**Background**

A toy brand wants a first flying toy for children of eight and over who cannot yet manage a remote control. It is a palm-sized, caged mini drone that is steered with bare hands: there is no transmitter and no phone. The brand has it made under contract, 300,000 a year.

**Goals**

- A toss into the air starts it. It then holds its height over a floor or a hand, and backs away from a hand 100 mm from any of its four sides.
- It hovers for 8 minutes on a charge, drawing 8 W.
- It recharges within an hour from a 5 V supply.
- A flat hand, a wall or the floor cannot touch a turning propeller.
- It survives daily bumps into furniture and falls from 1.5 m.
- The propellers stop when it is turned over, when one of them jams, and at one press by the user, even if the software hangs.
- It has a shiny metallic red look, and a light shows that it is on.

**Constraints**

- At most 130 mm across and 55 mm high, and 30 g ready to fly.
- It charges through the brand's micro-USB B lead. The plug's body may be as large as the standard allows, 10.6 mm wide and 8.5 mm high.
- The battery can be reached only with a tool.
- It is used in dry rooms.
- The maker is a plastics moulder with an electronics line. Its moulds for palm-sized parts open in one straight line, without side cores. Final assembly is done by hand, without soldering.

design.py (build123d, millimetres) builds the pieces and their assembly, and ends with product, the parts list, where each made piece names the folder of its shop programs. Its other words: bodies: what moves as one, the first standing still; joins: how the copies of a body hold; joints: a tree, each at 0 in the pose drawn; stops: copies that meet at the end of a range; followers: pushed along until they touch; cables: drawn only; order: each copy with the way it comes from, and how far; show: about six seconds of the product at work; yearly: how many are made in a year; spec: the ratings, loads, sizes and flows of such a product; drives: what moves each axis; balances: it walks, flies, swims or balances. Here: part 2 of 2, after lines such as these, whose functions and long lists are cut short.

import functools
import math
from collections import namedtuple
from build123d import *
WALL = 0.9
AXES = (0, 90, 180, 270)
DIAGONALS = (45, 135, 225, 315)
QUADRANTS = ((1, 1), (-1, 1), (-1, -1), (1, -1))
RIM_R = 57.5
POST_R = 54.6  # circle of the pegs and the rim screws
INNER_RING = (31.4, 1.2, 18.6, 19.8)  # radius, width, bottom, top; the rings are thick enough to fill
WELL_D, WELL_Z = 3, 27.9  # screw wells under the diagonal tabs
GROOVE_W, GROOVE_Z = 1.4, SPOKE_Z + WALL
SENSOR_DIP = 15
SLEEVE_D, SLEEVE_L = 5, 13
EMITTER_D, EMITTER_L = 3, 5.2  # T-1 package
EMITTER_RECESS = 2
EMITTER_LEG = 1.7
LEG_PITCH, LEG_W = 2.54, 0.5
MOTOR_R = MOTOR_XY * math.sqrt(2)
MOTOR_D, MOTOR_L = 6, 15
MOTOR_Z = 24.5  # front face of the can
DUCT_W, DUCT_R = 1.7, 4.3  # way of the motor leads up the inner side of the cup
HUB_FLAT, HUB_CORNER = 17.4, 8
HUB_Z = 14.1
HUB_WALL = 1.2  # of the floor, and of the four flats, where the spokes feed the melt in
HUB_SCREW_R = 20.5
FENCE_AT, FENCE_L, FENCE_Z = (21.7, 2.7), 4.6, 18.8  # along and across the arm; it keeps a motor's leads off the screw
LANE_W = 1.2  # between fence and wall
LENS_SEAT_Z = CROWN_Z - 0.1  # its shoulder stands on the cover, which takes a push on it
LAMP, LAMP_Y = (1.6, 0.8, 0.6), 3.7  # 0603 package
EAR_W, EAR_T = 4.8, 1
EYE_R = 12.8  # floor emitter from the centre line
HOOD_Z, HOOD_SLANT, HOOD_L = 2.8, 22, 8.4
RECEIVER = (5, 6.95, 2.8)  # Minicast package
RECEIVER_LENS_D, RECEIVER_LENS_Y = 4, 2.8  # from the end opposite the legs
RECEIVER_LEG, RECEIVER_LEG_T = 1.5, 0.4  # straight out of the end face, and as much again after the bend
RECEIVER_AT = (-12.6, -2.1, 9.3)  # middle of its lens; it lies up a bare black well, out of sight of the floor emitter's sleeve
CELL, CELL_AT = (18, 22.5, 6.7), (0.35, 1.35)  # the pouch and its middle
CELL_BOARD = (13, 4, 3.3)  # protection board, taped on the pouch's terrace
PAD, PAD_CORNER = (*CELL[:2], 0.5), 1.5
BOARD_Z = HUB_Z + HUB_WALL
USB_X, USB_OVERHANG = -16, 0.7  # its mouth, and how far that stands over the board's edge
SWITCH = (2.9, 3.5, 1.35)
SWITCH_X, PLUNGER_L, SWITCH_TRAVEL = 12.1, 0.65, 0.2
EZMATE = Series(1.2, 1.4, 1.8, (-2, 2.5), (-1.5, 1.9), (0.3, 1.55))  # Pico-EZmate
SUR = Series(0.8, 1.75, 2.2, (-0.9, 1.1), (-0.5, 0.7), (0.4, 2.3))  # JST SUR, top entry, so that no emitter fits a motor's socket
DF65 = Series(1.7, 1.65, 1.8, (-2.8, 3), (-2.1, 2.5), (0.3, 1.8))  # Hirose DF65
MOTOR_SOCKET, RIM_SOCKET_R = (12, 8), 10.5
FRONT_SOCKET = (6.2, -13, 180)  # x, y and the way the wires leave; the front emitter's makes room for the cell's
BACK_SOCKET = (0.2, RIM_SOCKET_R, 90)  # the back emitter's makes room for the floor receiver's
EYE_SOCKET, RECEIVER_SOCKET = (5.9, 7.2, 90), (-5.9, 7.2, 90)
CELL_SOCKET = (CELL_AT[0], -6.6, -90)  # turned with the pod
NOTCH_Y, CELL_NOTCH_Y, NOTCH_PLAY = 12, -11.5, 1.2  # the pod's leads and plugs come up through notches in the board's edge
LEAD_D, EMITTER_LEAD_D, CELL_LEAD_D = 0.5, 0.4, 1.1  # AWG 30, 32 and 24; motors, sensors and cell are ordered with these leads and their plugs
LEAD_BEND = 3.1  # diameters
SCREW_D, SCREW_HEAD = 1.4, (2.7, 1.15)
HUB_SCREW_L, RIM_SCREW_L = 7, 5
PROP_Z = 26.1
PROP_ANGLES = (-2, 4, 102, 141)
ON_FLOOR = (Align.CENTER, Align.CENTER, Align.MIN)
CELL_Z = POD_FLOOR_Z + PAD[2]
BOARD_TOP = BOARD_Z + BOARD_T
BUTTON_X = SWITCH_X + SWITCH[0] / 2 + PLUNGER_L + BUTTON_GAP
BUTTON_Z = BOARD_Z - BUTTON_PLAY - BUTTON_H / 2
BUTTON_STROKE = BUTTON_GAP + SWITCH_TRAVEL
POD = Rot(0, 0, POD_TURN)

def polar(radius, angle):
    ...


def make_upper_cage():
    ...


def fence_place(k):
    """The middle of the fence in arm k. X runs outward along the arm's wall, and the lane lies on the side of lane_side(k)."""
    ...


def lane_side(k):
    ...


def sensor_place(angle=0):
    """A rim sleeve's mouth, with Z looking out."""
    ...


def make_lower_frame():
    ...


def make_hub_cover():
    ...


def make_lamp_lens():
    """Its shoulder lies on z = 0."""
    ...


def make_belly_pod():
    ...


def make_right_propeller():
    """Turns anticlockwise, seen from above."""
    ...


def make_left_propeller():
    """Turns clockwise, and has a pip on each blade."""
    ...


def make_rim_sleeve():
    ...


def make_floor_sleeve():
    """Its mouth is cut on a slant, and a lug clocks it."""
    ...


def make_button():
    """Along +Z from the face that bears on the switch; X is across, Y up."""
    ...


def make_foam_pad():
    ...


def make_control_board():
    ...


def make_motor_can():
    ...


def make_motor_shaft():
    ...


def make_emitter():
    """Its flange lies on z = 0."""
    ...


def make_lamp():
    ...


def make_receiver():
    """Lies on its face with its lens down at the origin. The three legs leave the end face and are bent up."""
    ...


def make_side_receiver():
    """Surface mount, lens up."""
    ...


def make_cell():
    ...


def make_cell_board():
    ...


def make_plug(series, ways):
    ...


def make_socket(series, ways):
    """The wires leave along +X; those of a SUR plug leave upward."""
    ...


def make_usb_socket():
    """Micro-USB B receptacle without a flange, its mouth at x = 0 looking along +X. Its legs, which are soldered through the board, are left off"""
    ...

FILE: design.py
def make_switch_body():
    with BuildPart() as body:
        Box(*SWITCH, align=ON_FLOOR)
        with Locations((SWITCH[0] / 2, 0, SWITCH[2] / 2)):
            Box(2 * (1 + SWITCH_TRAVEL), 1.76, 0.96, mode=Mode.SUBTRACT)
    return body.part


def make_switch_plunger():
    with BuildPart() as plunger:
        with Locations((SWITCH[0] / 2 - 1, 0, SWITCH[2] / 2)):
            Box(1 + PLUNGER_L, 1.7, 0.9, align=(Align.MIN, Align.CENTER, Align.CENTER))
    return plunger.part


def make_screw(length):
    with BuildPart() as screw:
        with BuildSketch(Plane.XZ) as side:
            Polygon((0, -length), (0.15, -length), (SCREW_D / 2, 1.1 - length), (SCREW_D / 2, 0), (SCREW_HEAD[0] / 2, 0), (SCREW_HEAD[0] / 2, SCREW_HEAD[1]), (0, SCREW_HEAD[1]), align=None)
            fillet(side.vertices().group_by(Axis.Y)[-1].sort_by(Axis.X)[-1], 0.7)
        revolve(axis=Axis.Z)
        with Locations((0, 0, SCREW_HEAD[1])), PolarLocations(0, 2, 0, 180):
            Box(1.5, 0.35, 1.2, mode=Mode.SUBTRACT)
    return screw.part


# Places


def on_board(x, y, angle):
    return Pos(x, y, BOARD_TOP) * Rot(0, 0, angle)


def under_board(x, y, angle):
    return Pos(x, y, BOARD_Z) * Rot(0, 0, angle) * Rot(180, 0, 0)


MOTORS = [Rot(0, 0, angle) * Pos(MOTOR_R, 0, MOTOR_Z) for angle in DIAGONALS]
PROPS = [Pos(*polar(MOTOR_R, angle), PROP_Z) * Rot(0, 0, turn) for angle, turn in zip(DIAGONALS, PROP_ANGLES)]
HOOD = POD * Pos(EYE_R, 0, HOOD_Z) * Rot(180, 0, 0)
IN_SLEEVE = Pos(0, 0, -EMITTER_RECESS - EMITTER_L) * Rot(0, 0, 90)
EMITTERS = [place * IN_SLEEVE for place in (*map(sensor_place, AXES), HOOD)]
RECEIVER_PLACE = POD * Pos(RECEIVER_AT)
CELL_PLACE = POD * Pos(*CELL_AT, CELL_Z)
MOTOR_SOCKETS = [(x * MOTOR_SOCKET[0], y * MOTOR_SOCKET[1], 90 - 90 * x) for x, y in QUADRANTS]
RIM_SOCKETS = [(RIM_SOCKET_R, 0, 0), BACK_SOCKET, (-RIM_SOCKET_R, 0, 180), FRONT_SOCKET]
SOCKETS = [*(on_board(*socket) for socket in (*MOTOR_SOCKETS, *RIM_SOCKETS, EYE_SOCKET, RECEIVER_SOCKET)), POD * on_board(*CELL_SOCKET)]
SCREWS = [Pos(*polar(radius, angle), z) * Rot(180, 0, 0) for radius, z in ((HUB_SCREW_R, HUB_Z - EAR_T), (POST_R, WELL_Z)) for angle in DIAGONALS]


# Leads, each as points with the way it runs there

UP, DOWN, IN, OUT, BACK, FRONT = (0, 0, 1), (0, 0, -1), (-1, 0, 0), (1, 0, 0), (0, 1, 0), (0, -1, 0)
UNDER_Z = CELL_Z + CELL[2] + PAD[2] + LEAD_D / 2 + 0.15  # the floor sensors' leads cross the cell's pad
RUN_Z = BOARD_TOP + sum(EZMATE.plug_z) / 2


def via(place, point, way):
    at = (place * Pos(point)).position
    return ["frame", [round(v, 3) for v in at], [round(v, 3) for v in (place * Pos(Vector(point) + Vector(way))).position - at]]


def into_plug(place, across, series=EZMATE):
    return via(place, (series.plug_x[1], across, sum(series.plug_z) / 2), IN)


def down_into_plug(place, across):
    """Level from +X, and a quarter turn down into an emitter's plug."""
    x, top, bend = sum(SUR.plug_x) / 2, SUR.plug_z[1], LEAD_BEND * EMITTER_LEAD_D
    return [via(place, (x + bend, across, top + bend), IN), via(place, (x, across, top), DOWN)]


def motor_lead(k, side):
    """Out of the brush cap, up the duct, down the lane between fence and wall, and round to its socket."""
    arm, y, cap_z = Rot(0, 0, DIAGONALS[k]), side * 0.4, MOTOR_Z - MOTOR_L + 0.4
    start, duct = MOTOR_R - 0.3, MOTOR_R - DUCT_R + 0.6
    bend, aside = (start - duct) / 2, Vector(polar(1, 180 - lane_side(k) * 38))
    lane = lane_side(k) * (WALL + LANE_W + 0.1) / 2 + side * (LEAD_D + 0.04) / 2
    return [via(arm, (start, y, cap_z), DOWN), via(arm, (start - bend, y, cap_z - bend), IN), via(arm, (duct, y, cap_z), UP), via(arm, (duct, y, RUN_Z - bend), UP),
            via(arm, Vector(duct, y, RUN_Z) + aside * bend, aside), via(fence_place(k), (FENCE_L / 2 - 0.4, lane, RUN_Z), IN), via(fence_place(k), (-FENCE_L / 2 - 0.6, lane, RUN_Z), IN),
            into_plug(SOCKETS[k], side * EZMATE.pitch / 2)]


def rim_lead(k, side):
    """Out of the sleeve's tail, down into the spoke's groove and through the hub's wall."""
    arm, y, z = Rot(0, 0, AXES[k]), side * 0.35, GROOVE_Z + EMITTER_LEAD_D / 2 + 0.05
    return [via(EMITTERS[k], (side * LEG_PITCH / 2, 0, -EMITTER_LEG), DOWN), via(sensor_place(AXES[k]), (0, side * 0.9, -SLEEVE_L), DOWN), via(arm, (INNER_RING[0] + 4, y, z), IN),
            via(arm, (HUB_FLAT - HUB_WALL + 0.1, y, z), IN), *down_into_plug(SOCKETS[4 + k], side * SUR.pitch / 2)]


def round_the_edge(place, across, rise=0):
    """From under the board up through its notch, straight up by rise, and back towards the plug."""
    x, y, bend = place.position.X - across, NOTCH_Y - 0.2, LEAD_BEND * LEAD_D + 0.1
    return [via(Pos(), (x, y, UNDER_Z), BACK), *[via(Pos(), (x, y + bend, UNDER_Z + bend + z), UP) for z in sorted({0, rise})], via(Pos(), (x, y, UNDER_Z + 2 * bend + rise), FRONT)]


def floor_lead(side):
    """Up from the emitter, under the switch and over the cell's pad."""
    bend, leg, way = LEAD_BEND * LEAD_D, Vector(EYE_R, -side * LEG_PITCH / 2, HOOD_Z + EMITTER_RECESS + EMITTER_L + EMITTER_LEG), Vector(polar(1, 105 + 15 * side))
    return [via(POD, leg, UP), via(POD, leg + way * bend + (0, 0, bend), way), via(POD, (CELL_AT[0] + CELL[0] / 2 + 2.2 - side * 0.5, 5.2, leg.Z + bend + 0.2), (*polar(1, 115), 0.15)),
            via(POD, (CELL[0] / 2 - 0.6 - side * 0.3, 9.2 - side * 0.3, UNDER_Z), polar(1, 140)),
            *round_the_edge(SOCKETS[8], side * SUR.pitch / 2, SUR.plug_z[1]), *down_into_plug(SOCKETS[8], side * SUR.pitch / 2)]


def receiver_lead(pin):
    """Up from the receiver's leg and along the cell's pad."""
    leg = Vector(pin * LEG_PITCH, RECEIVER[1] - RECEIVER_LENS_Y + RECEIVER_LEG + RECEIVER_LEG_T / 2, (RECEIVER[2] + RECEIVER_LEG_T) / 2 + RECEIVER_LEG)
    bend, way = UNDER_Z - RECEIVER_AT[2] - leg.Z, Vector(polar(1, 60 + 15 * pin))
    return [via(RECEIVER_PLACE, leg, UP), via(RECEIVER_PLACE, leg + way * bend + (0, 0, bend), way), *round_the_edge(SOCKETS[9], -pin * EZMATE.pitch), into_plug(SOCKETS[9], -pin * EZMATE.pitch)]


def cell_lead(pin):
    """From the protection board in a half loop round the board's edge, so that the plug can swing up."""
    x, y, low, high = CELL_AT[0] + pin * DF65.pitch, CELL_NOTCH_Y + 0.6, CELL_Z + CELL_BOARD[2] + CELL_LEAD_D / 2 - 0.05, BOARD_TOP + sum(DF65.plug_z) / 2
    bend = (high - low) / 2
    return [via(POD, (x, y, low), FRONT), via(POD, (x, y - bend, low + bend), UP), via(POD, (x, y, high), BACK), into_plug(SOCKETS[10], pin * DF65.pitch, DF65)]


if __name__ == "__main__":
    can, shaft, right, left = make_motor_can(), make_motor_shaft(), make_right_propeller(), make_left_propeller()
    rim_sleeve, emitter, socket, plug, pad = make_rim_sleeve(), make_emitter(), make_socket(EZMATE, 2), make_plug(EZMATE, 2), make_foam_pad()
    emitter_socket, emitter_plug = make_socket(SUR, 2), make_plug(SUR, 2)
    screw, rim_screw = make_screw(HUB_SCREW_L), make_screw(RIM_SCREW_L)
    assembly = Compound(children=[
        Location() * make_lower_frame(),  # Lower frame-1
        Location() * make_upper_cage(),  # Upper cage-1
        Location() * make_hub_cover(),  # Hub cover-1
        Location() * make_belly_pod(),  # Belly pod-1
        *[place * can for place in MOTORS],  # Motor can
        *[place * shaft for place in MOTORS],  # Motor shaft
        *[place * right for place in PROPS[0::2]],  # Right propeller
        *[place * left for place in PROPS[1::2]],  # Left propeller
        *[sensor_place(angle) * rim_sleeve for angle in AXES],  # Rim sleeve
        HOOD * make_floor_sleeve(),  # Floor sleeve-1
        *[place * emitter for place in EMITTERS],  # Infrared emitter
        RECEIVER_PLACE * make_receiver(),  # Infrared receiver-1
        Pos(0, 0, BOARD_Z) * make_control_board(),  # Control board-1
        POD * on_board(0, 0, 0) * make_side_receiver(),  # Side receiver-1
        POD * on_board(0, LAMP_Y, 0) * make_lamp(),  # Lamp-1
        Pos(0, 0, LENS_SEAT_Z) * make_lamp_lens(),  # Lamp lens-1
        *[place * socket for place in SOCKETS[:4]],  # Two way socket
        *[place * plug for place in SOCKETS[:4]],  # Two way plug
        *[place * emitter_socket for place in SOCKETS[4:9]],  # Emitter socket
        *[place * emitter_plug for place in SOCKETS[4:9]],  # Emitter plug
        SOCKETS[9] * make_socket(EZMATE, 3),  # Three way socket-1
        SOCKETS[9] * make_plug(EZMATE, 3),  # Three way plug-1
        SOCKETS[10] * make_socket(DF65, 5),  # Five way socket-1
        SOCKETS[10] * make_plug(DF65, 5),  # Five way plug-1
        under_board(USB_X, 0, 180) * make_usb_socket(),  # Charging socket-1
        under_board(SWITCH_X, 0, 0) * make_switch_body(),  # Power switch-1
        under_board(SWITCH_X, 0, 0) * make_switch_plunger(),  # Switch plunger-1
        Plane.YZ.offset(BUTTON_X).location * Pos(0, BUTTON_Z) * make_button(),  # Button-1
        CELL_PLACE * make_cell(),  # Cell-1
        CELL_PLACE * make_cell_board(),  # Cell board-1
        *[CELL_PLACE * Pos(0, 0, z) * pad for z in (-PAD[2], CELL[2])],  # Foam pad
        *[place * screw for place in SCREWS[:4]],  # Screw
        *[place * rim_screw for place in SCREWS[4:]],  # Rim screw
    ])

RED = "#e0284a metallic paint"  # evaporated aluminium under a clear red lacquer, on black resin
MOTOR = "coreless motor 6 x 15, shaft 0.8, 3.7 V, 63000 rpm, 0.85 ohm, runs either way"
SWITCH_NAME = "side-push tactile switch EVQP7A, 3.5 x 2.9, 2.2 N"
CELL_NAME = "lithium polymer pouch cell 671826, 3.7 V, 220 mAh, 35C, with protection board (trips at 8 A) and 10k thermistor, five leads"
POLES = ((1, "red"), (-1, "black"))
MOTOR_POLES = (((-1, "white"), (1, "black")), ((-1, "red"), (1, "blue")))  # for the right (anticlockwise) and the left (clockwise) propellers; plus comes first


def copies(name, count):
    return [f"{name}-{k + 1}" for k in range(count)]


def behind(angle):
    """The way from which a rim sensor goes into its seat."""
    return list(Vector(IN).rotate(Axis.Y, SENSOR_DIP).rotate(Axis.Z, angle))


def spin(*degrees):
    """Neighbouring rotors turn against each other."""
    return {f"rotor {k + 1}": turn * (-1) ** k for k, turn in enumerate(degrees)}


PROP_NAMES = ["Right propeller-1", "Left propeller-1", "Right propeller-2", "Left propeller-2"]
SOCKET_NAMES = copies("Two way socket", 4) + copies("Emitter socket", 5) + ["Three way socket-1", "Five way socket-1"]
PLUG_NAMES = copies("Two way plug", 4) + copies("Emitter plug", 5) + ["Three way plug-1", "Five way plug-1"]

product = {
    "name": "Hand-controlled caged mini drone",
    "yearly": 300000,
    "pieces": {
        "Lower frame": {"folder": "lower_frame", "material": "ABS", "finish": RED},
        "Upper cage": {"folder": "upper_cage", "material": "ABS", "finish": RED},
        "Hub cover": {"folder": "hub_cover", "material": "ABS", "finish": RED},
        "Belly pod": {"folder": "belly_pod", "material": "ABS", "finish": RED},
        "Right propeller": {"folder": "right_propeller", "material": "PP", "finish": "black plastic"},
        "Left propeller": {"folder": "left_propeller", "material": "PP", "finish": "black plastic"},
        "Rim sleeve": {"folder": "rim_sleeve", "material": "TPE", "finish": "black rubber"},
        "Floor sleeve": {"folder": "floor_sleeve", "material": "TPE", "finish": "black rubber"},
        "Lamp lens": {"folder": "lamp_lens", "material": "acrylic", "finish": "#35ecec clear plastic"},
        "Button": {"folder": "button", "material": "ABS", "finish": "black plastic"},
        "Foam pad": {"folder": "foam_pad", "material": "foam", "finish": "black foam"},
        "Control board": {"folder": "control_board", "material": "FR4", "finish": "green"},
        "Motor can": {"bought": MOTOR, "material": "steel, nickel plated", "finish": "nickel", "grams": 1.6},
        "Motor shaft": {"bought": MOTOR, "material": "stainless steel", "finish": "steel", "grams": 0.087},
        "Infrared emitter": {"bought": "infrared LED 3 mm, 940 nm, 1.35 V 0.05 W", "material": "epoxy", "finish": "#2a2d38 plastic", "grams": 0.1},
        "Infrared receiver": {"bought": "infrared receiver module TSOP38238, 38 kHz, 2.5 to 5.5 V", "material": "epoxy", "finish": "black plastic", "grams": 0.2},
        "Side receiver": {"bought": "infrared receiver module IRM-H638T, surface mount, 38 kHz, 2.7 to 5.5 V", "material": "epoxy", "finish": "black plastic", "grams": 0.1},
        "Lamp": {"bought": "LED 0603, blue-green, 3 V 0.03 W", "material": "epoxy", "finish": "#35ecec plastic", "grams": 0.002},
        "Two way socket": {"bought": "Pico-EZmate header 78171-0002, 2 ways, 3 A", "material": "LCP", "finish": "black plastic", "grams": 0.03},
        "Two way plug": {"bought": "Pico-EZmate plug 78172-0002, 2 ways, keyed", "material": "PBT", "finish": "white plastic", "grams": 0.02},
        "Emitter socket": {"bought": "JST SUR header BM02B-SURS-TF, 2 ways, 0.5 A", "material": "PA9T", "finish": "white plastic", "grams": 0.02},
        "Emitter plug": {"bought": "JST SUR plug 02SUR-32S, 2 ways, keyed", "material": "PA66", "finish": "white plastic", "grams": 0.01},
        "Three way socket": {"bought": "Pico-EZmate header 78171-0003, 3 ways, 2 A", "material": "LCP", "finish": "black plastic", "grams": 0.04},
        "Three way plug": {"bought": "Pico-EZmate plug 78172-0003, 3 ways, keyed", "material": "PBT", "finish": "white plastic", "grams": 0.03},
        "Five way socket": {"bought": "Hirose header DF65-5P-1.7V, 5 ways, 4 A each", "material": "LCP", "finish": "black plastic", "grams": 0.08},
        "Five way plug": {"bought": "Hirose plug DF65-5S-1.7C, 5 ways, keyed", "material": "LCP", "finish": "white plastic", "grams": 0.08},
        "Charging socket": {"bought": "micro-USB B receptacle 10118193-0002LF, no flange, two through-hole legs, 5 V", "material": "steel, tin plated", "finish": "nickel", "grams": 0.2},
        "Power switch": {"bought": SWITCH_NAME, "material": "steel, tin plated", "finish": "nickel", "grams": 0.03},
        "Switch plunger": {"bought": SWITCH_NAME, "material": "PA6", "finish": "black plastic", "grams": 0.005},
        "Cell": {"bought": CELL_NAME, "material": "foil pouch, lithium polymer", "finish": "silver foil", "grams": 5.35},
        "Cell board": {"bought": CELL_NAME, "material": "circuit board under polyimide tape", "finish": "yellow tape", "grams": 0.5},
        "Screw": {"bought": f"TAPPING {SCREW_D}x{HUB_SCREW_L}"},
        "Rim screw": {"bought": f"TAPPING {SCREW_D}x{RIM_SCREW_L}"},
    },
    "bodies": {
        "frame": ["Lower frame-1"],
        **{f"rotor {k}": [f"Motor shaft-{k}", name] for k, name in enumerate(PROP_NAMES, 1)},
        "button": ["Button-1"],
        "plunger": ["Switch plunger-1"],
    },
    "joins": [
        *[[name, "Lower frame-1", "press"] for name in copies("Motor can", 4) + copies("Rim sleeve", 4)],
        *[[name, "Hub cover-1", "press"] for name in copies("Motor can", 4)],
        ["Belly pod-1", "Lower frame-1", "press"],
        ["Lamp lens-1", "Hub cover-1", "glue"],
        *[[name, f"Motor shaft-{k}", "press"] for k, name in enumerate(PROP_NAMES, 1)],
        *[[emitter, tube, "press"] for emitter, tube in zip(copies("Infrared emitter", 5), copies("Rim sleeve", 4) + ["Floor sleeve-1"])],
        ["Floor sleeve-1", "Belly pod-1", "press"],
        ["Infrared receiver-1", "Belly pod-1", "glue"],
        ["Foam pad-1", "Belly pod-1", "glue"],
        ["Cell board-1", "Cell-1", "glue"],  # soldered to the tabs and taped by the cell's maker
        *[[name, "Cell-1", "glue"] for name in copies("Foam pad", 2)],
        *[[name, "Control board-1", "solder"] for name in SOCKET_NAMES + ["Lamp-1", "Side receiver-1", "Charging socket-1", "Power switch-1"]],
        *[[plug, socket, "press"] for plug, socket in zip(PLUG_NAMES, SOCKET_NAMES)],  # a friction lock
    ],
    "joints": [
        *[{"name": f"rotor {k}", "type": "hinge", "on": "frame", "moves": f"rotor {k}", "at": list(place.position), "axis": UP} for k, place in enumerate(MOTORS, 1)],
        {"name": "button", "type": "slide", "on": "frame", "moves": "button", "at": [BUTTON_X, 0, BUTTON_Z], "axis": IN, "range": [0, BUTTON_STROKE]},
        {"name": "plunger", "type": "slide", "on": "frame", "moves": "plunger", "at": [SWITCH_X, 0, BOARD_Z - SWITCH[2] / 2], "axis": IN, "range": [0, SWITCH_TRAVEL]},
    ],
    "followers": [{"joint": "plunger", "between": ["Switch plunger-1", "Button-1"], "toward": -1}],  # the switch's dome pushes it out
    "stops": [
        {"joint": "button", "at": 0, "between": ["Button-1", "Belly pod-1"]},
        {"joint": "button", "at": BUTTON_STROKE, "between": ["Button-1", "Switch plunger-1"]},
        {"joint": "plunger", "at": SWITCH_TRAVEL, "between": ["Switch plunger-1", "Power switch-1"]},
    ],
    # Direct drive, 0.56 mN m an ampere, 0.08 A idle. The cage takes a tenth of the thrust, so a rotor gives 9.5 gf in hover (29,500 rpm, 0.4 mN m, 0.8 A).
    # At full throttle, from a cell at 3.7 V behind 0.14 ohm, it gives 13.3 gf (35,000 rpm, 1.1 A): 1.55 times the weight in all, 1.4 with the cage's loss
    "drives": [{"joint": f"rotor {k}", "by": [f"Motor can-{k}", f"Motor shaft-{k}"], "rated": 0.0005, "peak": 0.0009, "speed": 210000, "brake": False} for k in (1, 2, 3, 4)],
    "balances": True,
    # Rails
    #   VBAT   cell, 3.7 V (3.0 to 4.2), 7.7 A, through its protection board, two AWG 24 leads and two 4 A contacts of J10 a pole, and the 7 A fuse F1
    #   VMOT   VBAT through the main switch Q11, which R20 closes softly: 2.4 A in hover, 4.4 A at full thrust, 6.8 A with all four motors at their limit
    #   VBUS   charging socket J12, 5 V, 0.3 A, to the charger U3, which feeds VBAT while the cell's thermistor (white lead) reads 0 to 50 C
    #   +3V0   regulator U4 from VBAT, 10 mA: controller U1 and inertial sensor U2, which sleep when the toy is off
    # Loads and inputs
    #   motors 1 to 4        VMOT: Q1 to Q4 with diodes D1 to D4, plugs J1 to J4, all with plus on pin 1, two leads along each arm. Seen from the shaft's end,
    #                        motors 1 and 3 (white and black leads) run anticlockwise, motors 2 and 4 (red and blue) clockwise. In the pauses of the pulses
    #                        U1 reads VMOT less each motor's back voltage through the dividers R21 to R28: 0.85 V for each ampere that a pulse will drive. It sets
    #                        the pulses' width for 1.7 A at most (the peak torque), and opens Q11 when a rotor gives no back voltage for 0.2 s
    #   rim emitters 1 to 4  VMOT, 65 mA pulses, each for a tenth of the time at most: Q5 to Q8, small plugs J5 to J8, two leads along each spoke
    #   floor emitter        VMOT, 35 mA pulses: Q9, small plug J9, two leads from the pod
    #   floor receiver       VMOT through a filter, 0.5 mA: input of U1, plug J11, three leads from the pod
    #   side receiver U5     the same filter, 0.5 mA: input of U1, on the board under the lamp lens; it takes the rim emitters' echoes
    #   lamp D5              VMOT, 8 mA: Q10, on the board
    #   button SW1           start and stop: each press resets U1 through C9, whatever its program does; R19, Q12 and R18 then open Q11, which cuts the drives
    # Steadying, steering, the current limit and the turn-over stop are the work of U1's program, which is left out
    # A dot of black hot-melt closes each sleeve's tail against stray light and relieves its leads; the dots are left out
    "cables": [
        *[{"d": LEAD_D, "finish": f"{colour} pvc", "through": motor_lead(k, side)} for k in range(4) for side, colour in MOTOR_POLES[k % 2]],
        *[{"d": EMITTER_LEAD_D, "finish": f"{colour} pvc", "through": rim_lead(k, side)} for k in range(4) for side, colour in POLES],
        *[{"d": EMITTER_LEAD_D, "finish": f"{colour} pvc", "through": floor_lead(side)} for side, colour in POLES],
        *[{"d": LEAD_D, "finish": f"{colour} pvc", "through": receiver_lead(pin)} for pin, colour in enumerate(("yellow", "black", "red"), -1)],
        *[{"d": CELL_LEAD_D, "finish": f"{colour} pvc", "through": cell_lead(pin)} for pin, colour in enumerate(("black", "black", "white", "red", "red"), -2)],
    ],
    "order": [
        {"put": ["Lower frame-1"]},
        *[step for k, angle in enumerate(AXES, 1) for step in (
            {"group": f"rim sensor {k}", "steps": [{"put": [f"Rim sleeve-{k}"]}, {"put": [f"Infrared emitter-{k}"], "from": behind(angle), "travel": 14}]},
            {"put": [f"@rim sensor {k}"], "from": behind(angle), "travel": 14})],
        *[{"put": [f"Motor can-{k}", f"Motor shaft-{k}"], "from": UP, "travel": 20} for k in (1, 2, 3, 4)],
        # The pod goes on before the board, its leads standing up through the hatch; all plugs then go in from above, against the board's ledge
        {"group": "pod", "steps": [
            {"put": ["Belly pod-1"]},
            {"put": ["Floor sleeve-1", "Infrared receiver-1", "Foam pad-1"], "from": UP, "travel": 16},
            {"put": ["Infrared emitter-5"], "from": UP, "travel": 16},
            {"put": ["Cell-1", "Cell board-1"], "from": UP, "travel": 16},
            {"put": ["Foam pad-2", "Button-1"], "from": UP, "travel": 10}]},
        {"put": ["@pod"], "from": DOWN, "travel": 20},
        {"group": "board", "steps": [
            {"put": ["Control board-1"]},
            {"put": ["Charging socket-1"], "from": DOWN, "travel": 10},
            {"put": ["Power switch-1", "Switch plunger-1"], "from": DOWN, "travel": 10},
            {"put": SOCKET_NAMES + ["Lamp-1", "Side receiver-1"], "from": UP, "travel": 10}]},
        {"put": ["@board"], "from": UP, "travel": 25},
        {"put": PLUG_NAMES, "from": UP, "travel": 4},
        {"group": "cover", "steps": [{"put": ["Hub cover-1"]}, {"put": ["Lamp lens-1"], "from": UP, "travel": 8}]},
        {"put": ["@cover"], "from": UP, "travel": 20},
        {"put": copies("Screw", 4), "from": DOWN, "travel": 22},
        {"put": PROP_NAMES, "from": UP, "travel": 10},
        {"put": ["Upper cage-1"], "from": UP, "travel": 15},
        {"put": copies("Rim screw", 4), "from": DOWN, "travel": 20},
    ],
    "show": [
        {"move": {"button": BUTTON_STROKE}, "seconds": 0.4},
        {"move": {"button": 0}, "light": True, "seconds": 0.6},
        {"move": spin(360, 360, 360, 360), "seconds": 1},
        {"move": spin(1800, 1800, 1800, 1800), "seconds": 2, "steady": True},
        {"move": spin(3600, 2880, 2880, 3600), "seconds": 2, "steady": True},
    ],
    "spec": {"size": [2 * RIM_R, 2 * RIM_R, 48], "grams": 30, "volts": 3.7, "watts": 8, "run_hours": 0.13},
}
